**Hose-fed roof spraying drone**

**Who and why**
- Roof-cleaning contractors treat moss from ladders and lifts. They want to spray from the air, with pump and tank left on the ground.
- We build each aircraft to order for one customer, 60 a year. Customers expect repairs, not replacements.

**Work to be done**
- Lift 30 m of filled hose, 3 kg.
- Cover a strip at least 1.0 m wide, with at least 5 L/min at 2.5 bar.
- Aim the jets in flight from 30° to 75° below level, and keep the aim if power fails.
- Fly 20 minutes on a charge in ordinary work, where the hose is lifted bit by bit.
- Show the pilot the spray and the roof.

**Must fit**
- Polyurethane hose, 10 mm outside, 7 mm bore, with an M14 x 1 end. The pump's relief valve opens at 10 bar.
- Van space 1.25 m wide, 1.15 m long and 1.0 m high, packed by one person without tools.
- At most 15 kg ready to fly, without the ground hose.

**Safety and environment**
- One failed motor must not bring it down.
- One button on the aircraft cuts all power.
- Remote identification as the law requires.
- Spray mist and water-based moss treatment, 0 to 40 °C.
- Lands on uneven ground at twice its own weight.
- Crash damage to a motor can be put right without opening the body.

**Cost and maker**
- Shop cost at most €7,000, batteries included.
- We are a small machine shop that assembles drones. There is no money for moulds, and two fitters build each aircraft.

# The design

## What the hose and the roof ask

The aircraft may weigh 15 kg. I plan for 13.2 kg, plus 3 kg of hose and 0.4 kg for liquid and jet push at the spray bar: 16.6 kg in the air. Four load cases follow:

- Full thrust, estimated at 113 N at each corner, times 1.25: 141 N.
- A landing at twice the weight, shared by four skid ends: 2 × 13.2 × 9.81 / 4 = 65 N each.
- The bar touching a chimney: 50 N head-on with the lance level, or 10 N up or down at its end.
- Hose weight, 30 N.

Hung from the bar, 0.63 m ahead, the hose would pull the nose down with 19 N·m. I hang it from an eye 4 mm ahead of the body's centre and 22 mm to its right, which leaves 0.12 N·m nose-down and 0.7 N·m of roll. A cord from a plate on the coupling takes the weight, so the hose that runs on to the bar does not.

## Eight rotors on four arms

Four single rotors are cheapest, but one dead motor loses the aircraft. Eight rotors on eight arms survive and hover on less power, yet they need eight hinges and locks. Upright on a circle of 200 mm radius, those arms would stand only 153 mm apart. I put two rotors on each of four arms, one above and one below.

The motors stand in a 770 mm square with 559 mm propellers, so neighbouring discs clear by 211 mm. If one motor stops, its partner can give about 5.7 kgf where hovering asks 16.6 / 4 = 4.2 kgf.

The motors are bought 150 rpm/V outrunners with direct drive. They are rated at 0.7 N·m each, with 1.7 N·m at peak. Two 6S 15 Ah packs in series give 44.4 V and 666 Wh.

## Folding into the van

With fixed arms and the lance level the aircraft does not fit: propellers set crosswise make it 1.33 m wide, and any setting that keeps it within 1.25 m makes it 1.2 m long. The arms therefore fold at 200 mm from the centre. Folded down, a pod would end 383 − 380 = 3 mm above the ground, among the legs. They fold up.

Lift then tries to fold the arm: 141 N × 344.5 mm = 49 N·m at the pin. A cross pin 20 mm away would hold it, but 0.05 mm of play there becomes 0.9 mm at the rotor. Instead a screwed sleeve wedges its cone over the tail of the hinge tongue and takes up wear. At the cone's middle it carries 49 / 0.0205 = 2,400 N. Ten turns of 1.5 mm pitch free it, and a spring plunger stops it backing off. Tongue, fork and sleeve are 7075, turned and then milled where needed.

## Laminate where carbon would cost more

Carbon fibre is stiffer, but to save cost I do without it in ten kinds of plate and tube and the arms. Phenolic laminate is cheap, routes and saws easily, and insulates, so a chafed lead finds no conducting edge.

An arm tube, 25 mm across flats with a 1.5 mm wall, has a section modulus of about 670 mm³ at its lead slot. It sees 34 N·m / 670 mm³ = 51 MPa, against roughly 100 MPa for the laminate. The price is flex: about 3 mm at the rotor in hover.

Each root block lies between two 2 mm decks, 30 mm apart at mid-thickness. The arm's moment there, 141 N × 0.445 m = 63 N·m, becomes 2,100 N in each deck, or 700 N on each of three M4 screws or studs. Deck holes are 4.1 mm, so these bear directly rather than rely on friction.

## A bar that tilts and stays

Four 110-04 tips, 370 mm apart, span 1,110 mm. They give about 1.4 L/min each at 2.5 bar. The tips point 25° below the lance, so 0 to 60° of lance tilt gives jets from 25° to 85° down.

Bar, fittings, liquid and jet push count as about 0.7 kg at 359 mm: 2.5 N·m. A compact worm servo is rated at 1.5 N·m, too little for direct drive. An 18-tooth pinion on a 54-tooth sector gives 1.5 × 3 × 0.9 = 4 N·m and 30°/s. The worm holds the aim without power.

The pinion's bush and the tilt axle both sit in one 5 mm aluminium cheek, so that cheek sets the gear centres. The other cheek is 2 mm laminate, with a curved slot as end stop.

The hose runs inside the lance tubes, whose bore is 18 mm, and slides through a tail bush as the lance tilts. Dowels in the tube clamps stop a knock on the bar's end from rolling the tube.

## Keeping mist out without moulds

Shells, lid and battery hoods are sintered in PA12, which needs no tool. Nylon 224 mm long grows up to 0.7 mm over 30 K, so the lower shell lies in a 1 mm bed of elastic sealant. Lid and upper shell sit on sponge gaskets, squeezed from 2 to 1.3 mm by solid lands. A membrane vent lets the barometer read outside air.

Pod halves, tube clamps and root blocks are milled from 6061 plate. Motors, controllers, radios, fittings and batteries are bought.

## Landing gear

Four legs splay 20.5° to skids 550 mm long and 420 mm apart, tied by two cross tubes. With 65 N at each end, a skid sees 65 N × 204 mm = 13 N·m, about 80 MPa. If uneven ground puts all the weight on two ends, that doubles to 160 MPa, more than laminate bears. The skids are therefore 6061-T6 tube, which yields only at about 240 MPa and weighs some 70 g more for the pair.

## Leads, assembly and repair

Each arm has one plug outside the body, with power and signal contacts. Its lead enters the tube beyond the hinge, with slack for folding. To change an arm, the fitter unplugs it and drives out the hinge pin, which is held by retaining compound.

The landing gear and floor are built first, then the power board and lower shell. The arm roots and decks follow, then avionics and upper shell, arms, lance, propellers and batteries. A hatch in the upper deck reaches the power board.

## Check against the brief

- **Hose, 3 kg:** met by estimate; full thrust is 46 kgf for 16.6 kg.
- **Strip and flow:** met, 1.11 m between outer tips for 1.0 m asked, and about 5.6 L/min for 5. The bar lies under the edge of the front rotors, so drift is to be tested.
- **Jet aim:** met, 25° to 85° for 30° to 75° asked, held by the worm. Past 35° of lance tilt the tips lie below the skids, so the controller must raise the lance to land. If the servo fails there, the worm holds them up to 100 mm too low, so a slip clutch must let the ground push the lance up.
- **20 minutes:** not shown. With 15 % left, 666 Wh × 0.85 / 1,700 W gives 20.0 minutes, without margin on an estimated mean. It is to be measured in flight; above 1,700 W, larger packs are needed. Missed with all the hose hanging throughout: 2,000 W gives 17 minutes with that reserve.
- **Pilot's view:** a camera under the floor looks 45° down; framing is to be tested.
- **Hose and pressure:** the coupling is M14 x 1, as asked. For the valve's 10 bar, fittings are rated at 16 bar and the hose at 20, but plastics bear less when warm: the makers' ratings at 40 °C are still needed.
- **Van space:** met while the propellers stay as turned for folding, about 1.13 m wide, 1.03 m long and 0.88 m high with the lance level, within 1.25 x 1.15 x 1.0 m, folded by hand. Nothing holds the propellers once they are turned for folding. A blade that swings upright reaches 383 + 344.5 + 279.5 = 1,007 mm, so a strap must be added.
- **Mass:** 13.2 kg by estimate, to be weighed.
- **Failed motor:** missed where a motor fails by a short. Both motors of an arm share one 30 A fuse and one plug, so a fault there is not covered, and a short in one motor can stop both. Before release, each motor must get a fuse of its own beyond the plug, and the shared fuse must be large enough to blow last. Still to be worked out are the ratings, as a motor draws up to 27 A for seconds and an arm 54 A, whether plug, leads and board bear the larger shared fuse, and a place for the new fuses in the arm. The model has only the shared fuse yet. If a motor stops without a short, there is enough thrust by estimate for a prompt landing, as the partner then works above its 0.7 N·m rating; flight to be tested.
- **Power button:** met for everything behind the main switch, which it works; the battery leads stay live until the packs are unplugged. Whether that is enough is to be asked of the buyer.
- **Remote identification:** a bought beacon is fitted; approval is to be tested.
- **Mist and temperature:** to be tested. Varnish alone protects the motor windings, and laminate takes up water at cut edges. Before release the edges must be sealed and better-protected windings found.
- **Landing:** met by estimate for the skids, to be tested; not shown for the laminate legs. Where uneven ground touches only two skid ends, the skids see 160 MPa and yield at about 240; laminate would bear roughly 100. With the weight on all four ends alone it is 80 MPa; on flat ground the leg joints land after 1.5 mm of bending and spare the skids. The legs' bending on two ends must be worked out, with the cross tubes' help; above roughly 100 MPa they, too, must be 6061.
- **Repair:** met, body closed. A motor's leads are potted into its controller, so the two are changed together and the arm's plug is soldered anew, or the whole arm is changed.
- **Cost:** not costed. Laminate, mould-free shells and bought drives serve it. Parts and the two fitters' hours must be priced against €7,000.

The sleeve's wedging force, about 700 N from a 3 N·m hand, covers hovering, which asks about 500 N, but not full thrust. Beyond it the thread still holds the cone, but the joint may work slightly. A slimmer cone or a sleeve with wings must be worked out, and wear tested. The tilt drive is a second weak spot: with the lance 45° down, a head-on knock of 50 N puts 50 N × 262 mm = 13 N·m on gears driven with 8 N·m at most, and may break the servo. The slip clutch, not in the model yet, must give way first.

design.py (build123d, millimetres) builds the pieces and their assembly, and ends with product, the parts list, where each made piece names the folder of its shop programs. Its other words: bodies: what moves as one, the first standing still; joins: how the copies of a body hold; joints: a tree, each at 0 in the pose drawn; stops: copies that meet at the end of a range; couples: gears, screws, belts and cables; cables: drawn only; order: each copy with the way it comes from, and how far; show: about six seconds of the product at work; carries: the load of its use; yearly: how many are made in a year; spec: the ratings, loads, sizes and flows of such a product; drives: what moves each axis; tools: tool points with their payload; balances: it walks, flies, swims or balances; harnesses: wires and cables with their ends, holds and runs, cut to length. Part 1 of 3:

FILE: design.py
"""Hose-fed roof spraying drone: four folding arms, eight rotors, a tilting lance with a four-nozzle bar."""
import math

from build123d import *


LAMINATE = "phenolic laminate"

# Screws: clearance hole, tap drill, ISO 10642 head; heat-set insert M3. A screw without a lock nut takes threadlocker in metal, and has a nylon patch in an insert.
CLEAR, CORE, SUNK = {3: 3.4, 4: 4.5, 5: 5.5, 6: 6.6}, {3: 2.5, 4: 3.3, 5: 4.2}, {3: 6.72, 4: 8.96}
INSERT_D, INSERT_L, PILOT, WASHER = 4, 5, 2.3, (7, 3.2, 0.5)

# Body
BODY_X, BODY_Y, BODY_CORNER, WALL = 112, 90, 18, 2
BASE_Z, BASE_T, DECK_T = 321, 3, 2
ARM_Z, ROOT_H = 383, 28
FLOOR_Z, ROOT_BOTTOM, ROOT_TOP = BASE_Z + BASE_T, ARM_Z - ROOT_H / 2, ARM_Z + ROOT_H / 2
LOWER_DECK_Z, DECK_TOP = ROOT_BOTTOM - DECK_T, ROOT_TOP + DECK_T
STANDOFF_AF, STANDOFF_L, STUD_L, STUD_PLAIN = 8, LOWER_DECK_Z - FLOOR_Z, 10, 1.1
LID_Z, GASKET_T, GASKET_SQUEEZE, RIM_W = 479, 2, 0.7, 7
SEAL_GAP, FOOT_W, FOOT_T, LUG_H, LAND_D = GASKET_T - GASKET_SQUEEZE, 5.5, 2.5, 6, 6.5
SEALANT, PANEL_BED, PANEL_LAP = 1, 0.5, 10  # beds on which the nylon shells can grow and shrink
SHELL_FOOT, SHELL_TOP = DECK_TOP + SEAL_GAP, LID_Z - SEAL_GAP
LID_SCREWS, LID_SEAT = [(x, y) for x in (-103, 103) for y in (-58, 58)] + [(0, -82), (0, 82)], 3
LID_HOLE = 3.8  # takes up the unlike shrinkage of two sintered pieces
# Lid, at each x: height of spine, terrace, valley and side fin
LID_ROWS = [(-113, 15, 13, 9, 28), (-70, 14, 12, 8, 19), (-25, 17, 14, 8, 11), (20, 22, 19, 8, 9), (62, 25, 22, 9, 10), (92, 22, 19, 9, 10), (113, 14, 12, 8, 9)]
LINK_POST, LINK_POST_TOP, CONTROL_POST, CONTROL_POST_TOP = (-105, -100), 455, (113, -98), 488
AERIAL_D, AERIAL_FOOT_Z, COAX_WAY_Z = 8, 445, 424
BUTTON = (-108, -100, 344)
PANEL_W, PANEL_H, PANEL_T, PANEL_Z, PANEL_BOSS, PANEL_SCREWS = 128, 72, 2, 438, (68, 2), [(-57, 29), (57, 29)]
GROOVE_W, GROOVE_DEPTH, PANEL_GROOVES = 4, 1.5, [ends for s in (-1, 1) for ends in ([(-13, 13 * s), (13, 13 * s)], [(20 * s, -9), (20 * s, 9)])]
VENT_Z, VENT_THREAD = 378, 12
HATCH, HATCH_COVER, HATCH_SCREWS = (150, 84), (120, 106), (90, 96)
HATCH_NUT_HOLE, HATCH_NUT_D, HATCH_NUT_H = 4.2, 5.6, 1.5  # broaching nut KF2-M3

# Battery bays
HOOD_X, HOOD_Y, HOOD_BOTTOM, HOOD_WALL, HOOD_GAP = 96, 200, 317.5, 1.6, 0.3
HOOD_CROWN, HOOD_CHIN, HOOD_EDGE = 28, 10, 6
UPSTAND_X, UPSTAND_TOP, HOOD_SCREWS, HOOD_SCREW_Z = 88, 445, (-18.5, 0, 18.5), 431
TRAY_X, TRAY_Y = 93, 191
PACK_L, PACK_W, PACK_H, PACK_Y, PACK_LIFT = 164, 86, 65, 105, 2
GUIDE_L, GUIDE_H, GUIDE_GAP, GUIDE_PEGS, PEG_D, FLARE = 80, 10, 0.5, [(-6, -30), (-6, 30)], 5, (2, 10)
STRAP_Y, STRAP_W, STRAP_T = PACK_Y + PACK_W / 2, 20, 1
DOCK_Y, DOCK_Z, DOCK_W, DOCK_H, DOCK_BACK = 94, 350, 54, 22, 84
DOCK_SCREW, DOCK_BOSS, DOCK_FLANGE, DOCK_FLOAT, DOCK_WASHER = 21, 6, 3, 0.8, (12, 3.2, 1)
DOCK_SEAT = DOCK_Y + SEAL_GAP + DOCK_FLANGE
QS8_W, QS8_H, QS8_PITCH, QS8_DEPTH = 26, 13, 13, 12  # QS8-S battery plug
FUSE_X, FUSE_STUDS, FUSE_SCREWS, FUSE_FOOT, FUSE_SEAT, FUSE_TAB = -10, 30, 56, 3, 12, 1  # MIDI fuse

# Arms: front left, rear left, rear right, front right. Sizes along an arm count from the body's centre.
ARM_ANGLES, QUADRANTS, LEAD_SIDES = (45, 135, 225, 315), ((1, 1), (-1, 1), (-1, -1), (1, -1)), (-1, 1, -1, 1)
ROOT_IN, ROOT_OUT, ROOT_W = 80, 157, 30
ROOT_HOLES, ROOT_TAP, ROOT_WINDOW = [(88, 9), (112, 9), (100, -9)], 11, (112, -5, 12)
DECK_FIT = 4.1  # the M4 screws and studs bear in the decks, and so pass on the arm's moment
SHANK_D, SHANK_L, ROOT_PIN_R = 20, 35, 140
HOLDER_IN, HOLDER_OUT, HOLDER_W, HOLDER_TAB, HOLDER_SCREWS = 118, 160, 22, 3, [(100, -8), (100, 8)]
PLUG_Y, PLUG_DROP, PLUG_L, PLUG_BOOT_L, SOCKET_W, SOCKET_H, SOCKET_L = 27, 7, 20, 18, 12, 24, 20
XT90_W, XT90_H, XT90_PITCH = 21, 10, 11  # shell of an Amass XT90I
LATCH_W, LATCH_T, LATCH_SEAT, LATCH_BARB, LATCH_SCREW = 12, 3, 13.6, 0.9, -24  # from the socket's mouth
FOLD_R, FOLD_RANGE, FOLD_PIN = 200, 90, 6
STUB_D, KNUCKLE_D, TONGUE_W, TONGUE_TOP, TONGUE_ROOT, WASHER_T = 26, 28, 12, 9, -17, 0.5
CONE_FROM, CONE_TO, CONE_D, CONE_DRAW, SLOT_END, EAR_R = 17, 24, 26.4, 1.5, 28.5, 13  # from the fold pin
LOCK_THREAD, LOCK_PITCH, LOCK_TURNS, THREAD_FROM, THREAD_TO, RELIEF_D = 26, 1.5, 10, 28, 56, 23.6
FRICTION_M, FRICTION_L, FRICTION_MOUTH, HINGE_PLAY = 5, 10, 15, 0.3
CATCH_X, CATCH_Z, CATCH_D, CATCH_L, CATCH_PIN, CATCH_STROKE = 43.2, 11.5, 5, 12, 3.8, 3.5
TUBE_PIN_R, TUBE_PIN_D = 290, 3
CLIP_GROOVE, CLIP_T = 22.9, 1.2  # circlip DIN 471, 24
SLEEVE_D, SLEEVE_L, NECK_D = 32, 32, 24
WEB_FROM, SLEEVE_END = TONGUE_TOP, TONGUE_TOP + SLEEVE_L
TUBE_IN, TUBE_OUT, ARM_AF, ARM_WALL, ARM_SPIGOT = 276, 511, 25, 1.5, 28
BOOT_R, BOOT_Y, BOOT_ANGLE, LEAD_D, ENTRY_R, ENTRY_L, ENTRY_W = 307, 19, 25, 10, 324, 36, 11

# Pods and rotors
POD_R, POD_D, POD_HALF, POD_FLOOR, POD_GAP = 544.5, 71, 21, 3.5, 0.2
COLLAR_L, COLLAR_W, COLLAR_BEVEL, BEVEL_END, FLANGE_W, FLANGE_H = 75, 30, 5.5, -40, 44, 6
POD_SCREWS, VEE_FLOOR, VEE_FLANK = [(-68, 18.2), (-46, 18.2)], 12.7, 8
VEE_HALF = ARM_AF / math.sqrt(2) - VEE_FLOOR
MOTOR_PCD, MOTOR_H, MOTOR_BEARINGS, PHASE_Y, DRAIN_D, DRAIN_Z = 32, 33, (2, 19), 26, 2, 16.3
BEARING_D, BEARING_W = 16, 5  # bearing 688
ESC_L, ESC_EDGE, ESC_Z, ESC_PADS_Z, ESC_LEADS = 38, 2, 6, 9, (8, -9)
LAMP_W, LAMP_H, LAMP_BACK, LAMP_BOARD = 20, 10, 28.5, (24, 12, 1)
PROP_PITCH, PROP_HUB, PROP_BOLTS, PROP_PLATE_D, PROP_PLATE_T = 178, 8, 12, 22, 2
# Blade, at each radius: chord, thickness, steepest setting
BLADE_ROWS = [(7, 19, 6.5, 0), (24, 26, 6, 11), (45, 43, 5.5, 19), (75, 58, 5, 21), (110, 56, 4.4, 21), (160, 47, 3.6, 21), (210, 37, 2.8, 21), (250, 28, 2.2, 21), (270, 22, 1.8, 21), (279.5, 13, 1.2, 21)]
PROP_ANGLES = (36, 66, -17, 54, 27, 39, 83, 45)  # upper, lower of each arm in turn
PROP_SENSES = (-1, 1, 1, -1, -1, 1, 1, -1)  # 1: anticlockwise from above

# Landing gear
LEG_X, LEG_Y, LEG_SPLAY, TUBE_D, TUBE_WALL = 71, 95, 20.5, 20, 1
SKID_Z, SKID_D, SKID_L, CROSS_X = 13, 16, 550, 185
MOUNT_D, MOUNT_HEAD, MOUNT_SPIGOT, MOUNT_HOLES, MOUNT_SCREW = 36, 15, 36, 17, 22
TEE_SHOULDER, TEE_SCREW = 13, 23
TRACK = LEG_Y + (BASE_Z - SKID_Z) * math.tan(math.radians(LEG_SPLAY))
LEG_L = (BASE_Z - SKID_Z) / math.cos(math.radians(LEG_SPLAY)) - MOUNT_HEAD - TEE_SHOULDER
CROSS_L = 2 * (TRACK - TEE_SHOULDER)

# Lance. Sizes of the tilt head count from its pivot.
LANCE_Z, LANCE_TAIL, LANCE_L, HANGER_X = 254, -204, 438, 92
CLAMP_W, CLAMP_T, CLAMP_H, CLAMP_GAP, CLAMP_BOLTS, HANGER_BOLTS = 36, 8, 16.5, 0.2, 28, 24
KEY_D, KEY_L = 4, 8
HEAD_COLLAR_D, HEAD_COLLAR_L = 27, 31
PIVOT_X, PIVOT_DROP, TILT, TILT_MAX = 268.5, 12, 25, 60
CHEEK_T, CHEEK_R, CHEEK_TOP, CHEEK_BOTTOM, CHEEK_BACK, HEAD_CLAMPS = 2, 45.5, 9, -32, -77, (-39.5, -67.5)
STOP_R, STOP_ANGLE, STOP_D = 40, -43, 3
PAD_SCREWS, PAD_T, PAD_INSERT_L = [(-14, -25), (28, -13)], 4, 3
SERVO_CHEEK_T, SERVO_CHEEK_BOTTOM, SERVO_SCREW_SEAT = 5, -41, (6.5, 2)
AXLE_D, AXLE_END_D, AXLE_END_L, AXLE_TAP, END_FLOAT = 9.96, 6, 1.8, 11, 0.2
TILT_BUSH, BUSH_SEAT = (12, 10, 5), 11.98  # plain bush ISO 3547
SWING_W, SWING_SLOT, SWING_FROM, SWING_SEAT, SWING_TO, REBATE = 24, 12, 14, 16, 40, (3.5, 2.3)
MODULE, PINION_TEETH, SECTOR_TEETH, BACKLASH, MESH_ANGLE = 0.8, 18, 54, 0.06, -119
SECTOR_T, SECTOR_SPAN, SECTOR_SCREWS, PINION_T, PINION_GAP = 4, (-136.7, -23.3), [(-1, -14.5), (10, -10)], 3.7, 0.6
SHAFT_D, SHAFT_FLAT = 6, 0.5
SERVO_CASE, SERVO_MID, SERVO_HOLES, SERVO_SOCKET = (46, 32, 27), -7.5, (33, 18), (-74, 0, -13.5)  # worm gearbox of size 4632
BAR_REACH, BAR_D, BAR_WALL, NOZZLE_PITCH, NOZZLE_DIP, NOZZLE_SEAT = 359, 12, 0.5, 370, 25, 33
FITTING_NUT, FITTING_L, FITTING_STOP, FITTING_BORE, TUBE_SHORT = 17, 22, 8, 8, 30
TEE_NUT, HOSE_NUT, TEE_BRANCH, BAR_PEG_X = 22, 19, 27, -46  # union nuts across flats
BAR_BOLTS, BAR_BOSS, BAR_GAP = [(x, s * y) for x, y in ((-46, 14), (-11, 29), (11, 29)) for s in (-1, 1)], 9, 0.5
HOSE_D, HOSE_BORE, EYE, EYE_DROP, HOOK_LEAN, HOOK_L = 10, 7, (4, -22), 15, 20, 56
COUPLING, COUPLING_WAY, COUPLING_L, CORD_D = (-97, -118, 103), (0.5, -0.86, 0.08), 30, 5
COUPLING_THREAD, ANCHOR_T, ANCHOR_REACH, ANCHOR_EYE, ANCHOR_RIM = 14, 3, 16, 8, 3.5

# Electronics
BOARD, BOARD_POSTS, POST_L = (146, 80, 2), [(x, y) for x in (-42, 42) for y in (-34, 34)], 15
BOARD_Z = FLOOR_Z + POST_L
BOARD_TOP = BOARD_Z + BOARD[2]
BOARD_OUTLETS, BOARD_ARM_PLUGS, BOARD_TERMINALS = (60, 32), (69, 21), (8, 31)
XT60_HOLE, XT60_PITCH = 4.5, 7.2
TERMINAL_W, TERMINAL_H, TERMINAL_STUD, TERMINAL_PIN, TERMINAL_HOLE, RING_LUG_T = 10, 4, 9, 1.13, 1.85, 1.2  # pins of a REDCUBE WP-THRSH
TERMINAL_PITCH, TERMINALS = (TERMINAL_W - TERMINAL_PIN) / 2, [(BOARD_TERMINALS[0], s * BOARD_TERMINALS[1]) for s in (1, -1)]
# Each small plug of the board: JST series, place, nets
BOARD_PLUGS = {
    "J11": ("GH", (-29, -34), ["+5V", "+5V", "CURRENT", "VOLTAGE", "GND", "GND"]), "J12": ("GH", (-29, 34), [*[f"M{m}" for m in range(1, 9)], "AUX1", "GND"]),
    "J13": ("PH", (-68, 2), ["+12V", "GND"]), "J14": ("PH", (68, 0), ["GND", "+12V", "AUX1"]),
    "J15": ("PH", (-33, -23), ["GND", "GLOW", "OFF", "MINUS"]), "J16": ("ZH", (-68, 11), ["+5V", "GND"]),
}
COVER_WAYS = [BOARD_PLUGS[ref][1] for ref in ("J11", "J12")]
CONTROLLER, FOAM_T = (84, 44, 14), 3
VIDEO_LINK = (38, 56, 16)
RECEIVER, RECEIVER_AT = (34, 20, 8), (-22, 65)
CAMERA_CASE, CAMERA_AT, CAMERA_DIP, CAMERA_WAY = (22, 28, 28), (90, -40, 298), 45, (75, -40)
BRACKET_W, BRACKET_SCREWS = 33, [(101, CAMERA_AT[1] + y) for y in (-8, 8)]
RANGER, RANGER_AT = (22, 28, 14), (97, 50)
GNSS, GNSS_X, GNSS_Z = (48, 30, 11), 65, 508
BEACON_AT, SERVO_WAY = (-85, -50), (84, 28)
GROMMET_BORE, CAMERA_CABLE_D, SERVO_CABLE_D = 3.2, 3.5, 3.7

UP = (Align.CENTER, Align.CENTER, Align.MIN)
DOWN = (Align.CENTER, Align.CENTER, Align.MAX)
CUT = Mode.SUBTRACT
X, Y, Z = Vector(1, 0, 0), Vector(0, 1, 0), Vector(0, 0, 1)


# Features and outlines that several pieces share
def polar(r, degrees):
    return r * math.cos(math.radians(degrees)), r * math.sin(math.radians(degrees))


def over_corners(across_flats):
    return across_flats / math.cos(math.radians(30))


def grid(w, h, x=0, y=0):
    return [(x + i * w / 2, y + j * h / 2) for i in (-1, 1) for j in (-1, 1)]


def rod(at, along, d, length, mode=Mode.ADD):
    with Locations(Plane(at, z_dir=along)):
        Cylinder(d / 2, length, align=UP, mode=mode)


def block(x, y, z, mode=Mode.ADD):
    with Locations((x[0], y[0], z[0])):
        Box(x[1] - x[0], y[1] - y[0], z[1] - z[0], align=Align.MIN, mode=mode)


def tapped(at, along, m, depth):
    rod(at, along, m, depth, CUT)
    rod(at, along, CORE[m], depth + 2, CUT)


def countersunk(at, along, m, depth):
    rod(at, along, CLEAR[m], depth, CUT)
    with Locations(Plane(at, z_dir=along)):
        Cone(SUNK[m] / 2, m / 2, (SUNK[m] - m) / 2, align=UP, mode=CUT)


def outline(points, plane=Plane.XY, radius=0):
    with BuildSketch(plane) as sketch:
        with BuildLine():
            Polyline(*points, close=True)
        make_face()
        if radius:
            fillet(sketch.vertices(), radius)
    return sketch.sketch


def turned(profile, axis=Axis.Z, mode=Mode.ADD):
    """Revolves a profile of (diameter, place along the axis)."""
    points = [(d / 2, at) if axis == Axis.Z else (at, d / 2) for d, at in profile]
    revolve(outline(points, Plane.XZ), axis, mode=mode)


def body_plan(inset=0, z=0):
    with BuildSketch(Plane.XY.offset(z)) as sketch:
        Rectangle(2 * (BODY_X - inset), 2 * (BODY_Y - inset))
        chamfer(sketch.vertices(), BODY_CORNER - inset * (2 - math.sqrt(2)))
        fillet(sketch.vertices(), max(8 - inset, 3))
    return sketch.sketch


def octagon(across_flats, x):
    with BuildSketch(Plane.YZ.offset(x)) as sketch:
        RegularPolygon(across_flats / 2, 8, major_radius=False, rotation=22.5)
    return sketch.sketch


def gear_outline(teeth):
    """Involute teeth of 20 degrees, the first on +x."""
    pitch, pressure = MODULE * teeth / 2, math.radians(20)
    base, root, tip = pitch * math.cos(pressure), pitch - 1.25 * MODULE, pitch + MODULE

    def half(r):
        roll = math.acos(min(base / r, 1))
        return math.degrees((math.pi * MODULE / 2 - BACKLASH) / (2 * pitch) + math.tan(pressure) - pressure - math.tan(roll) + roll)

    radii = [root + (tip - root) * k / 5 for k in range(6)]
    with BuildSketch() as sketch:
        with BuildLine():
            for k in range(teeth):
                mid = 360 * k / teeth
                Spline(*[polar(r, mid - half(r)) for r in radii])
                ThreePointArc(polar(tip, mid - half(tip)), polar(tip, mid), polar(tip, mid + half(tip)))
                Spline(*[polar(r, mid + half(r)) for r in radii[::-1]])
                Line(polar(root, mid + half(root)), polar(root, mid + 360 / teeth - half(root)))
        make_face()
    return sketch.sketch


def spot(frame, *point):
    """A point of a frame, in the product's coordinates."""
    return [round(v, 3) for v in (frame * Pos(*point)).position]


def way(frame, *direction):
    return [round(v, 5) for v in (frame * Pos(*direction)).position - frame.position]


# Frames
FLIP, HALF_TURN = Rot(180, 0, 0), Rot(0, 0, 180)
TO_X, TO_Y = Rot(0, 90, 0), Rot(-90, 0, 0)  # they turn a piece's z that way
SIDES = [Pos(), HALF_TURN]
PANEL = Plane((PANEL_T - BODY_X, 0, PANEL_Z), x_dir=-Y, z_dir=-X).location
VENT = Plane((-BODY_X, 0, VENT_Z), x_dir=-Y, z_dir=-X).location
GUIDES = [side * Pos(0, STRAP_Y, FLOOR_Z) * end * Pos(PACK_L / 2, 0, 0) for side in SIDES for end in SIDES]
DOCK_FIXINGS = [side * Pos(x, DOCK_SEAT, DOCK_Z) * TO_Y for side in SIDES for x in (-DOCK_SCREW, DOCK_SCREW)]
CAMERA = Pos(*CAMERA_AT) * Rot(0, CAMERA_DIP, 0)
ARMS = [Rot(0, 0, angle) * Pos(0, 0, ARM_Z) for angle in ARM_ANGLES]
ROOTS = [arm if side > 0 else arm * FLIP for arm, side in zip(ARMS, LEAD_SIDES)]
FOLDS = [arm * Pos(FOLD_R, 0, 0) for arm in ARMS]
PLUGS = [arm * Pos(HOLDER_OUT, side * PLUG_Y, -PLUG_DROP) for arm, side in zip(ARMS, LEAD_SIDES)]
PODS = [arm * Pos(POD_R, 0, 0) for arm in ARMS]
HALVES = [pod * turn for pod in PODS for turn in (Pos(), FLIP)]
MOTORS = [half * Pos(0, 0, POD_HALF) for half in HALVES]
ROTORS = [motor * Rot(0, 0, (angle - ARM_ANGLES[k // 2]) * (-1) ** k) for k, (motor, angle) in enumerate(zip(MOTORS, PROP_ANGLES))]
PROPS = [Pos(*spot(motor, 0, 0, MOTOR_H + PROP_HUB / 2)) * Rot(0, 0, angle) for motor, angle in zip(MOTORS, PROP_ANGLES)]
LEGS = [side * Pos(x, LEG_Y, BASE_Z) * Rot(LEG_SPLAY, 0, 0) * Pos(0, 0, -MOUNT_HEAD) for side in SIDES for x in (-LEG_X, LEG_X)]
SKIDS = [Pos(0, y, SKID_Z) for y in (TRACK, -TRACK)]
TEES = [leg * Pos(0, 0, -LEG_L - TEE_SHOULDER) for leg in LEGS] + [side * Pos(x, TRACK, SKID_Z) * Rot(90, 0, 0) for side in SIDES for x in (-CROSS_X, CROSS_X)]
HANGERS = [Pos(x, 0, LANCE_Z) * Plane.YZ.location for x in (-HANGER_X, HANGER_X)]
CLAMPS = [hanger * HALF_TURN for hanger in HANGERS] + [Pos(PIVOT_X + x, 0, LANCE_Z) * TO_X * side for x in HEAD_CLAMPS for side in SIDES]
HEAD = Pos(PIVOT_X, 0, LANCE_Z + PIVOT_DROP) * Rot(90, 0, 0)
SWING = HEAD * Rot(0, 0, -TILT)
MESH = polar(MODULE * (PINION_TEETH + SECTOR_TEETH) / 2, MESH_ANGLE)
SERVO = HEAD * Pos(*MESH, -CLAMP_H - SERVO_CHEEK_T)
PINION = SERVO * Rot(0, 0, MESH_ANGLE + 180 + (180 + (MESH_ANGLE + TILT) * SECTOR_TEETH) / PINION_TEETH) * Pos(0, 0, SERVO_CHEEK_T + CLAMP_H - SWING_W / 2 - PINION_GAP - PINION_T)
BAR = SWING * Pos(BAR_REACH, -PIVOT_DROP, 0) * Rot(-90, 0, 0)
NOZZLES = [BAR * Pos(0, k * NOZZLE_PITCH, 0) * Rot(0, 90 + NOZZLE_DIP, 0) * (HALF_TURN if k < 0 else Pos()) for k in (0.5, -0.5, 1.5, -1.5)]
HOOK = Pos(*EYE, BASE_Z - EYE_DROP - 3.9) * Rot(0, HOOK_LEAN, 0)
KNOT = HOOK * Pos(0, 0, -HOOK_L - 1) * TO_X
INLET = Plane(COUPLING, x_dir=Vector(COUPLING_WAY).cross(KNOT.position - Vector(COUPLING)).cross(Vector(COUPLING_WAY)), z_dir=COUPLING_WAY).location
DECK_HOLES = [[spot(root, *hole, 0)[:2] for root in ROOTS] for hole in ROOT_HOLES]
STANDOFFS, SHELL_LUGS = DECK_HOLES[0] + DECK_HOLES[1], DECK_HOLES[2]
LEG_HOLES = [hole for x, y in grid(2 * LEG_X, 2 * LEG_Y) for hole in grid(MOUNT_HOLES, MOUNT_HOLES, x, y)]
PANEL_LANDS = [(x, s * y) for x, y in PANEL_SCREWS for s in (-1, 1)]
MOTOR_HOLES = [polar(MOTOR_PCD / 2, 45 + 90 * k) for k in range(4)]
PROP_HOLES = [(-PROP_BOLTS / 2, 0), (PROP_BOLTS / 2, 0)]
HEAD_BOLTS = [(x, -PIVOT_DROP + s * CLAMP_BOLTS / 2) for x in HEAD_CLAMPS for s in (-1, 1)]
FUSE_HOLES = [(FUSE_X, s * FUSE_SCREWS / 2) for s in (-1, 1)]
SERVO_BOLTS = grid(*SERVO_HOLES, SERVO_MID)


# Centre frame
def make_base_plate():
    """Floor of the body; its two wings are the battery trays."""
    with BuildPart() as plate:
        with BuildSketch():
            add(body_plan())
            RectangleRounded(2 * TRAY_X, 2 * TRAY_Y, 10)
            fillet([v for v in vertices() if abs(abs(v.X) - TRAY_X) < 0.01 and abs(v.Y) < BODY_Y], 4)
            with Locations(*grid(PACK_L + STRAP_T, 2 * STRAP_Y)):
                SlotOverall(STRAP_W + 6, 4, rotation=90, mode=CUT)
            with Locations((0, STRAP_Y), (0, -STRAP_Y)), GridLocations(28, 0, 5, 1):  # cooling slots
                SlotOverall(58, 16, rotation=90, mode=CUT)
            with Locations(RANGER_AT):  # the rangefinder looks down through it
                SlotOverall(21, 10, rotation=90, mode=CUT)
            pegs = [spot(guide, *peg, 0)[:2] for guide in GUIDES for peg in GUIDE_PEGS]
            for d, places in ((CLEAR[4], STANDOFFS + grid(2 * HANGER_X, HANGER_BOLTS)), (CLEAR[3], BOARD_POSTS + BRACKET_SCREWS), (PEG_D, pegs), (CLEAR[6], [EYE]), (8, [SERVO_WAY, CAMERA_WAY]), (13, [BEACON_AT])):
                with Locations(*map(tuple, places)):
                    Circle(d / 2, mode=CUT)
        extrude(amount=BASE_T)
        for hole in LEG_HOLES:
            countersunk((*hole, BASE_T), -Z, 3, BASE_T)
    return plate.part


def make_lower_deck():
    with BuildPart() as deck:
        with BuildSketch():
            add(body_plan(WALL + 0.4))
            RectangleRounded(164, 84, 12, mode=CUT)  # the power board lifts out through it
            with Locations(*map(tuple, STANDOFFS + SHELL_LUGS)):
                Circle(DECK_FIT / 2, mode=CUT)
        extrude(amount=DECK_T)
    return deck.part


def make_upper_deck():
    """Fuses, plugs and the power board are reached through its hatch, with the deck in place."""
    with BuildPart() as deck:
        with BuildSketch():
            add(body_plan())
            RectangleRounded(*HATCH, 6, mode=CUT)
            with Locations(*grid(*HATCH_SCREWS)):
                Circle(HATCH_NUT_HOLE / 2, mode=CUT)
            with Locations(*map(tuple, STANDOFFS + SHELL_LUGS)):
                Circle(DECK_FIT / 2, mode=CUT)
        extrude(amount=DECK_T)
    return deck.part


def make_hatch_cover():
    """Carries the flight controller; air and leads pass at its two ends."""
    with BuildPart() as cover:
        with BuildSketch():
            RectangleRounded(*HATCH_COVER, 6)
            with Locations(*COVER_WAYS):
                SlotOverall(26, 12, mode=CUT)
            with Locations(*grid(*HATCH_SCREWS)):
                Circle(CLEAR[3] / 2, mode=CUT)
        extrude(amount=DECK_T)
    return cover.part


def make_standoff():
    with BuildPart() as post:
        with BuildSketch():
            RegularPolygon(STANDOFF_AF / 2, 6, major_radius=False)
        extrude(amount=STANDOFF_L)
        top = STANDOFF_L + STUD_L
        turned([(0, STANDOFF_L), (4, STANDOFF_L), (4, top - 0.5), (3, top), (0, top)])
        tapped((0, 0, 0), Z, 4, 10)
    return post.part


def root_windows(gap, mode=Mode.ADD):
    """Where each root block and its socket holder pass the wall, with a gap all round."""
    for root in ROOTS:
        with Locations(root):
            block((ROOT_IN, HOLDER_OUT), (-ROOT_W / 2 - gap, ROOT_W / 2 + HOLDER_W + gap), (-ROOT_H / 2 - gap, ROOT_H / 2 + gap), mode)


def make_lower_shell():
    """Bedded in sealant on the base plate, under the upper deck and round the arm roots."""
    with BuildPart() as shell:
        extrude(body_plan(0, FLOOR_Z + SEALANT), ROOT_TOP - FLOOR_Z - 2 * SEALANT)
        bx, by, bz = BUTTON
        with BuildSketch(Plane.XZ.offset(-by)):  # blister of the safety button
            with Locations((bx, bz - 2.5)):
                RectangleRounded(22, 30, 8)
        extrude(amount=-40)
        block((bx - 8, bx + 8), (by + 3, by + 37), (bz - 11, bz + 8), CUT)
        rod(BUTTON, Y, 12.3, 4, CUT)
        for s in (-1, 1):  # docks of the battery plugs, with ribs that bear the pull of unplugging and whose feet set the sealant's thickness
            with BuildSketch(Plane.XZ.offset(s * DOCK_Y)):
                with Locations((0, DOCK_Z)):
                    Rectangle(DOCK_W + 2, DOCK_H + 2)
                with Locations((0, FLOOR_Z)), GridLocations(17, 0, 4, 1):
                    Rectangle(3, ROOT_TOP - FLOOR_Z - SEALANT, align=(Align.CENTER, Align.MIN))
            extrude(amount=-s * (DOCK_Y - BODY_Y))
        for fixing in DOCK_FIXINGS:
            with Locations(fixing):
                Cylinder(DOCK_BOSS / 2, DOCK_SEAT - DOCK_Y, align=DOWN)
                Cylinder(PILOT / 2, 9.2, align=DOWN, mode=CUT)
        with Locations((0, 0, DOCK_Z)):
            Box(QS8_W + 2 * DOCK_FLOAT, 2 * DOCK_Y, QS8_H + 2 * DOCK_FLOAT, mode=CUT)
        with BuildSketch(Plane.YZ.offset(-BODY_X)):  # the rear panel's seam goes on down
            with Locations((0, ROOT_TOP)):
                RectangleRounded(PANEL_W + 2, 138, 4)
                RectangleRounded(PANEL_W - 1, 135, 2.5, mode=CUT)
        extrude(amount=0.7, mode=CUT)
        rod(VENT.position, X, VENT_THREAD + 0.3, WALL, CUT)
        extrude(body_plan(WALL, FLOOR_Z), ROOT_TOP - FLOOR_Z, mode=CUT)
        root_windows(SEALANT, CUT)
    return shell.part


def make_floor_bead():
    with BuildPart() as bead:
        extrude(body_plan(), SEALANT)
        extrude(body_plan(WALL), SEALANT, mode=CUT)
    return bead.part


def make_deck_bead():
    """Runs along the lower shell's top edge, and down round each arm root."""
    with BuildPart() as bead:
        extrude(body_plan(0, ROOT_TOP), -SEALANT)
        root_windows(SEALANT)
        root_windows(0, CUT)
        for inset, mode in ((0, Mode.INTERSECT), (WALL, CUT)):
            extrude(body_plan(inset, FLOOR_Z), ROOT_TOP - FLOOR_Z, mode=mode)
    return bead.part


def rim_plan(z=0):
    """The opening inside the lid's seat, which passes round the screw bosses."""
    with BuildSketch(Plane.XY.offset(z)) as sketch:
        add(body_plan(RIM_W))
        with Locations(*LID_SCREWS):
            Circle(6.5, mode=CUT)
    return sketch.sketch


def post_plane(at, z):
    """Level plane at an antenna post, with x toward the body's nearest corner."""
    corner = Vector(math.copysign(BODY_X - BODY_CORNER / 2 - 7, at[0]), math.copysign(BODY_Y - BODY_CORNER / 2 - 7, at[1]))
    return Plane((*at, z), x_dir=corner - Vector(*at), z_dir=Z)


def make_upper_shell():
    posts = [((s * x, s * y), top, d) for (x, y), top, d in ((LINK_POST, LINK_POST_TOP, 19), (CONTROL_POST, CONTROL_POST_TOP, 16)) for s in (1, -1)]
    with BuildPart() as shell:
        extrude(body_plan(0, SHELL_FOOT), SHELL_TOP - SHELL_FOOT)
        for at, top, d in posts:  # antenna posts, each on a tapering web
            rod((*at, SHELL_FOOT), Z, d, top - SHELL_FOOT)
            for z, width in ((SHELL_FOOT, d + 2), (LINK_POST_TOP - 2, d - 7)):
                with BuildSketch(post_plane(at, z)):
                    RectangleRounded(25, width, 2, align=(Align.MIN, Align.CENTER))
            loft()
        extrude(body_plan(WALL, SHELL_FOOT + FOOT_T), SHELL_TOP - SHELL_FOOT - FOOT_T - 3, mode=CUT)
        extrude(body_plan(FOOT_W, SHELL_FOOT), FOOT_T, mode=CUT)
        extrude(rim_plan(SHELL_TOP), -3, mode=CUT)
        block((WALL - BODY_X, 4.5 - BODY_X), (-PANEL_W / 2 - 4, PANEL_W / 2 + 4), (SHELL_FOOT, SHELL_TOP))  # seat of the rear panel
        for screw in PANEL_SCREWS:
            rod(spot(PANEL, *screw, 0), X, 7, 10)
        for grow, depth in ((1, PANEL_T + PANEL_BED), (-2 * PANEL_LAP, 4.5)):
            with BuildSketch(Plane.YZ.offset(-BODY_X)), Locations((0, PANEL_Z)):
                RectangleRounded(PANEL_W + grow, PANEL_H + grow, 4)
            extrude(amount=depth, mode=CUT)
        for land in PANEL_LANDS:  # they set the sealant's thickness
            rod(spot(PANEL, *land, 0), X, LAND_D, PANEL_BED)
        for screw in PANEL_SCREWS:
            rod(spot(PANEL, *screw, 0), X, PILOT, 8.5, CUT)
        for at, top, d in posts:
            rod((*at, top), -Z, AERIAL_D + 0.3, top - AERIAL_FOOT_Z + 1, CUT)
            with Locations(post_plane(at, 0)):
                block((-2.5, 30), (-2.5, 2.5), (COAX_WAY_Z, AERIAL_FOOT_Z), CUT)
        for x, y in LID_SCREWS:
            rod((x, y, SHELL_TOP), -Z, 10, 9)
            rod((x, y, SHELL_TOP), -Z, INSERT_D, INSERT_L + 2, CUT)
        for x, y in SHELL_LUGS:  # their feet set the deck gasket's squeeze
            with Locations((x, math.copysign(BODY_Y - 10, y), SHELL_FOOT)):
                Box(12, 18, LUG_H - SEAL_GAP, align=UP)
            rod((x, y, DECK_TOP), Z, 10, SEAL_GAP)
            rod((x, y, DECK_TOP), Z, CLEAR[4], LUG_H, CUT)
        for s in (-1, 1):
            for x in HOOD_SCREWS:
                rod((x, s * BODY_Y, HOOD_SCREW_Z), -s * Y, 9, 9)
                rod((x, s * BODY_Y, HOOD_SCREW_Z), -s * Y, INSERT_D, INSERT_L + 2, CUT)
    return shell.part


def lid_section(x, half):
    return outline(half + [(-y, z) for y, z in half[::-1]], Plane.YZ.offset(x))


def make_lid():
    """A spine between two terraces swells toward the nose; two fins rise toward the tail."""
    with BuildPart() as lid:
        loft([lid_section(x, [(91, -1), (91, 3), (87, fin * 0.75), (81, fin), (76, fin), (72, valley), (50, terrace - 3.5), (47, terrace - 1), (25, terrace), (22, spine)]) for x, spine, terrace, valley, fin in LID_ROWS])
        extrude(body_plan(), 40, mode=Mode.INTERSECT)
        with BuildSketch(Plane.XY.offset(GNSS_Z - LID_Z)):
            with Locations((GNSS_X, 0)):
                RectangleRounded(GNSS[0] - 4, GNSS[1] - 4, 3)
        extrude(amount=-8)
        with BuildPart(mode=CUT):
            loft([lid_section(x, [(84, -2), (84, 3), (71, valley - 2.5), (48, terrace - 5.5), (21, terrace - 2)]) for x, spine, terrace, valley, fin in LID_ROWS])
            extrude(rim_plan(-1), 40, mode=Mode.INTERSECT)
        for x, y in LID_SCREWS:
            rod((x, y, 0), -Z, LAND_D, SEAL_GAP)  # sets the gasket's squeeze
            rod((x, y, -SEAL_GAP), Z, LID_HOLE, SEAL_GAP + LID_SEAT, CUT)
            rod((x, y, LID_SEAT), Z, 6.8, 30, CUT)
        rod((GNSS_X, 0, 0), Z, 12, 40, CUT)
    return lid.part


def make_lid_gasket():
    with BuildPart() as gasket:
        extrude(body_plan(0.5), GASKET_T)
        extrude(rim_plan(), GASKET_T, mode=CUT)
        with Locations(*LID_SCREWS):
            Hole(LAND_D / 2 + 0.25)
    return gasket.part


def make_deck_gasket():
    with BuildPart() as gasket:
        extrude(body_plan(0.5), GASKET_T)
        extrude(body_plan(FOOT_W), GASKET_T, mode=CUT)
    return gasket.part


def make_rear_panel():
    """Aluminium, bedded in sealant: it gives the video link's heat to the rotors' wash."""
    with BuildPart() as panel:
        with BuildSketch():
            RectangleRounded(PANEL_W, PANEL_H, 4)
            with Locations(*PANEL_SCREWS):
                Circle(CLEAR[3] / 2, mode=CUT)
        extrude(amount=PANEL_T)
        rod((0, 0, PANEL_T), Z, *PANEL_BOSS)
        with BuildSketch(Plane.XY.offset(PANEL_T + PANEL_BOSS[1])):
            for start, end in PANEL_GROOVES:
                SlotCenterPoint((Vector(start) + Vector(end)) / 2, end, GROOVE_W)
        extrude(amount=-GROOVE_DEPTH, mode=CUT)
    return panel.part


def make_panel_bead():
    with BuildPart() as bead:
        with BuildSketch():
            RectangleRounded(PANEL_W, PANEL_H, 4)
            RectangleRounded(PANEL_W - 2 * PANEL_LAP, PANEL_H - 2 * PANEL_LAP, 4, mode=CUT)
            with Locations(*PANEL_LANDS):
                Circle(LAND_D / 2, mode=CUT)
        extrude(amount=-PANEL_BED)
    return bead.part


def make_dock_gasket():
    with BuildPart() as gasket:
        with BuildSketch():
            RectangleRounded(DOCK_W, DOCK_H, 2)
            Rectangle(QS8_W + 2 * DOCK_FLOAT, QS8_H + 2 * DOCK_FLOAT, mode=CUT)
            with GridLocations(2 * DOCK_SCREW, 0, 2, 1):
                Circle(DOCK_BOSS / 2 + 0.1, mode=CUT)
        extrude(amount=GASKET_T)
    return gasket.part


def make_battery_guide():
    """A runner under one end of the pack, with a flared wall that leads it to its plug and holds it fore and aft."""
    half, mouth, back = GUIDE_L / 2, GUIDE_GAP + 3, 6
    with BuildPart() as guide:
        block((-12, back), (-half, half), (0, PACK_LIFT))
        wall = [(back, half), (mouth, half), (GUIDE_GAP, half - FLARE[1])]
        extrude(outline(wall + [(x, -y) for x, y in wall[::-1]]), GUIDE_H, dir=Z)
        block((-1.5, 2.5), (-STRAP_W / 2 - 2, STRAP_W / 2 + 2), (0, GUIDE_H), CUT)
        for peg in GUIDE_PEGS:
            rod((*peg, 0), -Z, PEG_D - 0.15, BASE_T - 0.5)
    return guide.part


def hood_form(inset):
    with BuildPart() as form:
        with BuildSketch(Plane.YZ) as side:
            with Locations((BODY_Y - 20, HOOD_BOTTOM + inset)):
                Rectangle(HOOD_Y - inset - BODY_Y + 20, DECK_TOP - HOOD_BOTTOM - 2 * inset, align=Align.MIN)
            fillet(side.vertices().group_by(Axis.X)[-1].sort_by(Axis.Y)[-1], HOOD_CROWN - inset)
            fillet(side.vertices().group_by(Axis.Y)[0].sort_by(Axis.X)[-1], HOOD_CHIN - inset)
        extrude(amount=HOOD_X - inset, both=True)
        fillet([e for face in form.faces().filter_by(Axis.X) for e in face.edges() if e.center().Y > BODY_Y], HOOD_EDGE - inset)
    return form.part


def make_battery_hood():
    """Slides on the tray's edges; its upstand is screwed to the body's side."""
    inner = HOOD_X - HOOD_WALL
    with BuildPart() as hood:
        add(hood_form(0))
        add(hood_form(HOOD_WALL), mode=CUT)
        for s in (-1, 1):  # rails above and below the tray
            block(sorted((s * (inner - 4), s * (inner + 0.5))), (BODY_Y, TRAY_Y - 6), (FLOOR_Z + HOOD_GAP, FLOOR_Z + 3.8))
            block(sorted((s * (inner - 4), s * (inner - 0.8))), (BODY_Y, TRAY_Y - 6), (HOOD_BOTTOM + 1.4, BASE_Z - HOOD_GAP))
            block((s * 45 - 1, s * 45 + 1), (PACK_Y + PACK_W + 0.8, HOOD_Y - 1), (FLOOR_Z + 8, DECK_TOP - HOOD_CROWN))  # end stop of the battery
        split(bisect_by=Plane.XZ.offset(-BODY_Y), keep=Keep.BOTTOM)
        low, high = BASE_Z - HOOD_GAP, FLOOR_Z + HOOD_GAP
        mouth = [(BODY_Y, low - FLARE[0]), (BODY_Y + FLARE[1], low), (BODY_Y + FLARE[1], high), (BODY_Y, high + FLARE[0])]
        extrude(outline(mouth, Plane.YZ), TRAY_X + HOOD_GAP, both=True, mode=CUT)  # lead-in of the rails
        block((-inner + 4.5, inner - 4.5), (BODY_Y, 118), (HOOD_BOTTOM, BASE_Z), CUT)  # room for the leg mounts
        block((-HOOD_X, HOOD_X), (BODY_Y, 119), (ROOT_BOTTOM - 1, ROOT_TOP + HOOD_GAP), CUT)  # and for the arm roots
        with BuildSketch(Plane.XZ.offset(-BODY_Y)) as upstand:
            with Locations((0, DECK_TOP - 1)):
                Rectangle(2 * UPSTAND_X, UPSTAND_TOP - DECK_TOP + 1, align=(Align.CENTER, Align.MIN))
            fillet(upstand.vertices().group_by(Axis.Y)[-1], 4)
            with Locations((0, 414)):
                SlotOverall(46, 3, mode=CUT)
            with Locations(*[(x, HOOD_SCREW_Z) for x in HOOD_SCREWS]):
                Circle(CLEAR[3] / 2, mode=CUT)
        extrude(amount=-WALL)
    return hood.part


# Arms
def make_root_block():
    half = ROOT_W / 2
    with BuildPart() as root:
        extrude(outline([(ROOT_IN, half), (ROOT_IN, 2), (ROOT_IN + 15, -half), (ROOT_OUT, -half), (ROOT_OUT, half)], radius=1.5), ROOT_H / 2, both=True)
        rod((ROOT_OUT, 0, 0), -X, SHANK_D, SHANK_L + 1, CUT)
        for x, y in ROOT_HOLES:
            rod((x, y, ROOT_H / 2), -Z, CORE[4], ROOT_H, CUT)
            for s in (-1, 1):
                rod((x, y, s * ROOT_H / 2), -s * Z, 4, ROOT_TAP, CUT)
        rod((ROOT_PIN_R, 0, ROOT_H / 2), -Z, 3.98, ROOT_H, CUT)
        rod((*ROOT_WINDOW[:2], ROOT_H / 2), -Z, ROOT_WINDOW[2], ROOT_H, CUT)  # saves weight
        for x, z in HOLDER_SCREWS:
            tapped((x, half, z), -Y, 3, 7)
    return root.part


def make_socket_holder(side):
    """Stands on the left (1) or right (-1) of the root block, and holds the arm's socket a little below it."""
    half, drop, step = ROOT_W / 2, -side * PLUG_DROP, HOLDER_IN + 14
    with BuildPart() as holder:
        block((step, HOLDER_OUT), (half, half + HOLDER_W), (drop - ROOT_H / 2, drop + ROOT_H / 2))
        fillet(holder.edges().filter_by(Axis.X).group_by(Axis.Y)[-1], 2)
        block((HOLDER_IN, step + 1), (half, half + HOLDER_W), (-ROOT_H / 2, ROOT_H / 2))
        block((HOLDER_SCREWS[0][0] - 6, HOLDER_IN), (half, half + HOLDER_TAB), (-ROOT_H / 2 + 0.5, ROOT_H / 2 - 0.5))
        with BuildSketch(Plane.YZ.offset(HOLDER_OUT)):
            with Locations((PLUG_Y, drop)):
                Rectangle(SOCKET_W + 0.2, SOCKET_H + 0.2)
        extrude(amount=-SOCKET_L, mode=CUT)
        with BuildSketch(Plane.YZ.offset(HOLDER_OUT - SOCKET_L)):
            with Locations((PLUG_Y, drop / 2)):
                RectangleRounded(SOCKET_W + 2, 17, 3)
        extrude(amount=HOLDER_IN + SOCKET_L - HOLDER_OUT, mode=CUT)
        for x, z in HOLDER_SCREWS:
            rod((x, half, z), Y, CLEAR[3], HOLDER_TAB, CUT)
        seat = drop - side * LATCH_SEAT
        block((step, HOLDER_OUT), (PLUG_Y - LATCH_W / 2 - 0.2, PLUG_Y + LATCH_W / 2 + 0.2), sorted((seat, seat - side)), CUT)
        rod((HOLDER_OUT + LATCH_SCREW, PLUG_Y, seat), side * Z, PILOT, 7.3, CUT)
    return holder.part


def make_plug_latch():
    """Its barb clicks in behind the arm's plug; a finger presses it down to unplug."""
    barb, low = PLUG_L + 0.2, -LATCH_SEAT - LATCH_T
    with BuildPart() as latch:
        side = [(LATCH_SCREW - 4, low), (barb + 4, low), (barb + 4, -LATCH_SEAT - 0.5), (barb + 1, LATCH_BARB - LATCH_SEAT), (barb, LATCH_BARB - LATCH_SEAT), (barb, -LATCH_SEAT), (LATCH_SCREW - 4, -LATCH_SEAT)]
        extrude(outline(side, Plane.XZ), LATCH_W / 2, both=True)
        rod((LATCH_SCREW, 0, low), Z, CLEAR[3], LATCH_T, CUT)
    return latch.part


def make_left_socket_holder():
    return make_socket_holder(1)


def make_right_socket_holder():
    return make_socket_holder(-1)


SHANK_END, STUB_FROM, SPIGOT_FROM = ROOT_OUT - SHANK_L - FOLD_R, ROOT_OUT - FOLD_R, TUBE_IN - FOLD_R
FORK_END, FORK_SLOT = SPIGOT_FROM + ARM_SPIGOT, TONGUE_W + 2 * WASHER_T + HINGE_PLAY
SHANK_PROFILE = [(SHANK_D - 1.5, SHANK_END), (SHANK_D - 0.06, SHANK_END + 1), (SHANK_D - 0.06, STUB_FROM), (STUB_D, STUB_FROM), (STUB_D, TONGUE_ROOT - 4), (KNUCKLE_D, TONGUE_ROOT - 2)]
CONE_PROFILE = [(KNUCKLE_D, CONE_FROM), (CONE_D, CONE_TO)]
# The fork's cone stands back and the sleeve's runs on, so that the sleeve seats on the tongue alone and wedges it against the web.
CONE_END_D = CONE_D - CONE_DRAW * (KNUCKLE_D - CONE_D) / (CONE_TO - CONE_FROM)
FORK_CONE = [(KNUCKLE_D, CONE_FROM - CONE_DRAW), (CONE_END_D, CONE_TO)]
SLEEVE_BORE = [(KNUCKLE_D + 0.7, WEB_FROM), (KNUCKLE_D + 0.1, WEB_FROM + 0.5), (KNUCKLE_D + 0.1, CONE_FROM - 0.4), CONE_PROFILE[0], (CONE_END_D, CONE_TO + CONE_DRAW)]
TONGUE_BORE, FORK_BORE = (12, 52), (15, 54)  # diameter and depth; they save weight
FORK_PIN_HOLE = FOLD_PIN + 0.03  # a slip fit with retaining compound: a press fit would crack 7075 in the wet

def make_hinge_tongue():
    """The fixed half of a fold; the lock sleeve wedges over its tail."""
    with BuildPart() as tongue:
        turned([(0, SHANK_END), *SHANK_PROFILE, *CONE_PROFILE, (0, CONE_TO)], Axis.X)
        with BuildSketch(Plane.YZ.offset(TONGUE_ROOT)):
            Rectangle(KNUCKLE_D + 2, KNUCKLE_D + 2)
            with Locations((0, TONGUE_TOP)):
                Rectangle(TONGUE_W, KNUCKLE_D, align=(Align.CENTER, Align.MAX), mode=CUT)
        extrude(amount=CONE_TO - TONGUE_ROOT, mode=CUT)
        rod((SHANK_END, 0, 0), X, *TONGUE_BORE, CUT)
        rod((FRICTION_MOUTH, 0, 0), X, CLEAR[FRICTION_M], CONE_TO - FRICTION_MOUTH, CUT)  # the friction screw is set from here with the arm folded
        tapped((FRICTION_MOUTH, 0, 0), -X, FRICTION_M, FRICTION_MOUTH - 2)
        rod((0, -TONGUE_W / 2, 0), Y, FOLD_PIN + 0.04, TONGUE_W, CUT)
        rod((ROOT_PIN_R - FOLD_R, 0, -SHANK_D / 2), Z, 4, SHANK_D, CUT)
    return tongue.part


def make_hinge_fork():
    """The folding half; the web over its slot lands on the tongue at both ends of the travel."""
    with BuildPart() as fork:
        turned([(0, -EAR_R), (KNUCKLE_D, -EAR_R), *FORK_CONE, (RELIEF_D, CONE_TO), (RELIEF_D, THREAD_FROM), (LOCK_THREAD, THREAD_FROM),
                (LOCK_THREAD, THREAD_TO - 1), (NECK_D, THREAD_TO), (CLIP_GROOVE, THREAD_TO), (CLIP_GROOVE, THREAD_TO + CLIP_T + 0.1), (NECK_D, THREAD_TO + CLIP_T + 0.1), (NECK_D, FORK_END), (0, FORK_END)], Axis.X)
        with BuildSketch(Plane.YZ.offset(SPIGOT_FROM)):
            Circle(NECK_D)
            RegularPolygon(ARM_AF / 2 - ARM_WALL - 0.1, 8, major_radius=False, rotation=22.5, mode=CUT)
        extrude(amount=ARM_SPIGOT, mode=CUT)
        with BuildSketch(Plane.XY.offset(TONGUE_TOP)):
            with Locations((SLOT_END, 0)):
                RectangleRounded(60, FORK_SLOT, 4, align=(Align.MAX, Align.CENTER))
        extrude(amount=-KNUCKLE_D, mode=CUT)
        block((-EAR_R, WEB_FROM), (-KNUCKLE_D, KNUCKLE_D), (TONGUE_TOP, KNUCKLE_D), CUT)
        with BuildSketch(Plane.XZ):
            Rectangle(KNUCKLE_D, KNUCKLE_D + 2, align=(Align.MAX, Align.CENTER))
            Circle(EAR_R - 0.3, mode=CUT)
        extrude(amount=KNUCKLE_D, both=True, mode=CUT)
        rod((FORK_END, 0, 0), -X, *FORK_BORE, CUT)
        rod((CATCH_X, 0, CATCH_Z - CATCH_L), Z, CATCH_D + 0.05, LOCK_THREAD, CUT)
        rod((TUBE_PIN_R - FOLD_R, -NECK_D / 2, 0), Y, TUBE_PIN_D + 0.1, NECK_D, CUT)
        rod((0, -KNUCKLE_D / 2, 0), Y, FORK_PIN_HOLE, KNUCKLE_D, CUT)
    return fork.part


def make_lock_sleeve():  # the lathe knurls it; drawn smooth
    """Locks the arm both ways: spread, by its cone on the tongue's tail; folded, by its mouth on the tongue's top."""
    with BuildPart() as sleeve:
        turned([*SLEEVE_BORE, (LOCK_THREAD, CONE_TO + CONE_DRAW), (LOCK_THREAD, SLEEVE_END), (SLEEVE_D - 2, SLEEVE_END), (SLEEVE_D, SLEEVE_END - 1), (SLEEVE_D, WEB_FROM + 0.3), (SLEEVE_D - 0.6, WEB_FROM)], Axis.X)
    return sleeve.part


def make_ring(outside, bore, length):
    with BuildPart() as ring:
        with BuildSketch():
            Circle(outside / 2)
            Circle(bore / 2, mode=CUT)
        extrude(amount=length)
    return ring.part


def make_hinge_washer():
    return make_ring(17, FOLD_PIN + 0.3, WASHER_T)


def make_arm_tube():
    with BuildPart() as tube:
        extrude(octagon(ARM_AF, TUBE_IN), TUBE_OUT - TUBE_IN)
        extrude(octagon(ARM_AF - 2 * ARM_WALL, TUBE_IN), TUBE_OUT - TUBE_IN, mode=CUT)
        with BuildSketch(Plane.XZ):
            with Locations((ENTRY_R, 0)):
                SlotOverall(ENTRY_L, ENTRY_W)
        extrude(amount=-ARM_AF, mode=CUT)
        rod((TUBE_PIN_R, -ARM_AF / 2, 0), Y, TUBE_PIN_D + 0.1, ARM_AF, CUT)
    return tube.part


BOOT_WAY = Vector(*polar(1, -BOOT_ANGLE))


def make_lead_boot():
    """A saddle over the tube's slot, with a slanted neck that grips the arm's lead."""
    mouth, start = Vector(BOOT_R, BOOT_Y) - BOOT_WAY * 4, ENTRY_R - ENTRY_L / 2 - 5
    with BuildPart() as boot:
        extrude(octagon(ARM_AF + 3.2, start), ENTRY_L + 9)
        split(bisect_by=Plane.XZ.offset(-8), keep=Keep.BOTTOM)
        rod(mouth, BOOT_WAY, LEAD_D + 3.4, 36)
        rod(mouth - BOOT_WAY * 10, BOOT_WAY, LEAD_D, 50, CUT)
        extrude(octagon(ARM_AF + 0.2, TUBE_IN), 100, mode=CUT)
    return boot.part


# Pods
def pod_plan(width, corner):
    with BuildSketch(Plane.XY.offset(POD_GAP)) as sketch:
        Circle(POD_D / 2)
        Rectangle(COLLAR_L, width, align=(Align.MAX, Align.CENTER))
        fillet(sketch.vertices().group_by(Axis.X)[1], 4.2)
        fillet(sketch.vertices().group_by(Axis.X)[0], corner)
    return sketch.sketch


def make_pod_half():
    """Carries one motor and its controller; two halves clamp the arm tube between their vees."""
    with BuildPart() as pod:
        rod((0, 0, POD_GAP), Z, POD_D, POD_HALF - POD_GAP)
        extrude(pod_plan(COLLAR_W, 1), COLLAR_W / 2 - POD_GAP)
        extrude(pod_plan(FLANGE_W, 5), FLANGE_H - POD_GAP)
        rod((0, 0, 0), Z, POD_D - 2 * WALL, POD_HALF - POD_FLOOR, CUT)
        vee = [(VEE_HALF + VEE_FLANK, 0), (VEE_HALF + VEE_FLANK, VEE_FLOOR - VEE_FLANK), (VEE_HALF, VEE_FLOOR)]
        extrude(outline(vee + [(-y, z) for y, z in vee[::-1]], Plane.YZ), COLLAR_L, dir=-X, mode=CUT)
        foot, rise = COLLAR_W / 2 - COLLAR_BEVEL, COLLAR_BEVEL + 0.5
        for y in (-COLLAR_W / 2 - 0.2, COLLAR_W / 2 + 0.2):  # bevels of the collar, which run out in a cone
            extrude(outline([(y, foot), (y + rise, foot + rise), (y - rise, foot + rise)], Plane.YZ.offset(BEVEL_END)), COLLAR_L, dir=-X, mode=CUT)
            with Locations((BEVEL_END, y, foot)):
                Cone(0, rise, rise, align=UP, mode=CUT)
        block((0, POD_D), (-LAMP_W / 2, LAMP_W / 2), (0, LAMP_H / 2), CUT)
        with BuildSketch():
            with Locations((0, PHASE_Y)):
                SlotOverall(18, 9)
        extrude(amount=POD_HALF, mode=CUT)
        rod((0, -POD_D / 2, DRAIN_Z), Y, DRAIN_D, 2 * WALL, CUT)
        for hole in MOTOR_HOLES:
            countersunk((*hole, POD_HALF - POD_FLOOR), Z, 4, POD_FLOOR)
        for x, y in POD_SCREWS:
            rod((x, y, 0), Z, CLEAR[3], FLANGE_H, CUT)
            rod((x, -y, 0), Z, 3, FLANGE_H, CUT)
    return pod.part


def make_lamp_lens():
    """An oval lens; its groove lies in the notches of the two pod halves."""
    with BuildPart() as lens:
        with BuildSketch(Plane.YZ.offset(LAMP_BACK)):
            SlotOverall(LAMP_W + 10, LAMP_H + 5)
        extrude(amount=10)
        fillet(lens.edges().group_by(Axis.X)[-1], 2)
        turned([(d, z) for d, z in ((POD_D - 2 * WALL - 0.2, -10), (POD_D + 0.2, -10), (POD_D + 0.2, 10), (POD_D - 2 * WALL - 0.2, 10))], mode=CUT)
        block((LAMP_BACK, LAMP_BACK + 8), (-LAMP_W / 2 + 0.1, LAMP_W / 2 - 0.1), (-LAMP_H / 2 + 0.1, LAMP_H / 2 - 0.1))
        block((LAMP_BACK, LAMP_BACK + 6), (-LAMP_W / 2 + 1.2, LAMP_W / 2 - 1.2), (-LAMP_H / 2 + 1.1, LAMP_H / 2 - 1.1), CUT)
    return lens.part


def make_lamp_board():
    with BuildPart() as board:
        with BuildSketch():
            RectangleRounded(*LAMP_BOARD[:2], 2)
        extrude(amount=LAMP_BOARD[2])
    return board.part


def make_propeller_plate():
    with BuildPart() as plate:
        Cylinder(PROP_PLATE_D / 2, PROP_PLATE_T, align=UP)
        with Locations(*PROP_HOLES):
            Hole(CLEAR[3] / 2)
    return plate.part


# Landing gear
MOUNT_FACE = Pos(0, 0, MOUNT_HEAD) * Rot(-LEG_SPLAY, 0, 0)
SPIGOT_D = TUBE_D - 2 * TUBE_WALL - 0.15
MOUNT_PROFILE = [(SPIGOT_D - 2, -MOUNT_SPIGOT), (SPIGOT_D, 1 - MOUNT_SPIGOT), (SPIGOT_D, 0), (MOUNT_D - 2, 0), (MOUNT_D, 1), (MOUNT_D, MOUNT_HEAD + 8)]


def make_leg_mount():
    with BuildPart() as mount:
        turned([(0, -MOUNT_SPIGOT), *MOUNT_PROFILE, (0, MOUNT_PROFILE[-1][1])])
        split(bisect_by=Plane(MOUNT_FACE), keep=Keep.BOTTOM)
        for hole in grid(MOUNT_HOLES, MOUNT_HOLES):
            tapped((MOUNT_FACE * Pos(*hole)).position, -Plane(MOUNT_FACE).z_dir, 3, 8)
        tapped((0, SPIGOT_D / 2, -MOUNT_SCREW), -Y, 3, 9)
    return mount.part


def make_tube(d, wall, length, hole_d=0, holes=()):
    """A cut length along z; each hole goes through one wall, at its z and angle."""
    with BuildPart() as tube:
        add(make_ring(d, d - 2 * wall, length))
        for z, angle in holes:
            rod((0, 0, z), Vector(*polar(1, angle)), hole_d, d, CUT)
    return tube.part


KEY_HOLES = [(x - LANCE_TAIL, 0) for x in (-HANGER_X, HANGER_X)] + [(PIVOT_X + x - LANCE_TAIL, angle) for x in HEAD_CLAMPS for angle in (90, -90)]
TUBES = {
    "leg": (TUBE_D, TUBE_WALL, LEG_L, CLEAR[3], [(z, 90) for z in (TEE_SCREW - TEE_SHOULDER, LEG_L - MOUNT_SCREW)]),
    "cross_tube": (TUBE_D, TUBE_WALL, CROSS_L, CLEAR[3], [(z, 90) for z in (TEE_SCREW - TEE_SHOULDER, CROSS_L - TEE_SCREW + TEE_SHOULDER)]),
    "skid": (SKID_D, TUBE_WALL, SKID_L),
    "lance_tube": (TUBE_D, TUBE_WALL, LANCE_L, KEY_D + 0.1, KEY_HOLES),
    "nose_tube": (TUBE_D, TUBE_WALL, BAR_REACH - TUBE_SHORT - SWING_SEAT, PEG_D, [(BAR_REACH + BAR_PEG_X - SWING_SEAT, angle) for angle in (90, -90)]),
    "inner_bar": (BAR_D, BAR_WALL, NOZZLE_PITCH / 2 - 2 * FITTING_STOP),
    "outer_bar": (BAR_D, BAR_WALL, NOZZLE_PITCH - 2 * FITTING_STOP),
}


def make_leg():
    return make_tube(*TUBES["leg"])


def make_cross_tube():
    return make_tube(*TUBES["cross_tube"])


def make_skid():
    return make_tube(*TUBES["skid"])


def make_gear_tee():
    with BuildPart() as tee:
        rod((-15, 0, 0), X, SKID_D + 7, 30)
        chamfer(tee.edges().filter_by(GeomType.CIRCLE), 1)
        turned([(0, 0), (TUBE_D, 0), (TUBE_D, TEE_SHOULDER), (SPIGOT_D - 0.1, TEE_SHOULDER), (SPIGOT_D - 0.1, 39), (SPIGOT_D - 2, 40), (0, 40)])
        rod((-15, 0, 0), X, SKID_D + 0.25, 30, CUT)
        rod((0, TUBE_D / 2, TEE_SCREW), -Y, PILOT, TUBE_D, CUT)
    return tee.part


# Lance
def make_lance_tube():
    return make_tube(*TUBES["lance_tube"])


def make_nose_tube():
    return make_tube(*TUBES["nose_tube"])


def make_inner_bar():
    return make_tube(*TUBES["inner_bar"])


def make_outer_bar():
    return make_tube(*TUBES["outer_bar"])


def saddle(height):
    with BuildSketch() as sketch:
        with Locations((0, CLAMP_GAP)):
            RectangleRounded(CLAMP_W, height - CLAMP_GAP, 0.8, align=(Align.CENTER, Align.MIN))
        Circle(TUBE_D / 2, mode=CUT)
    return sketch.sketch
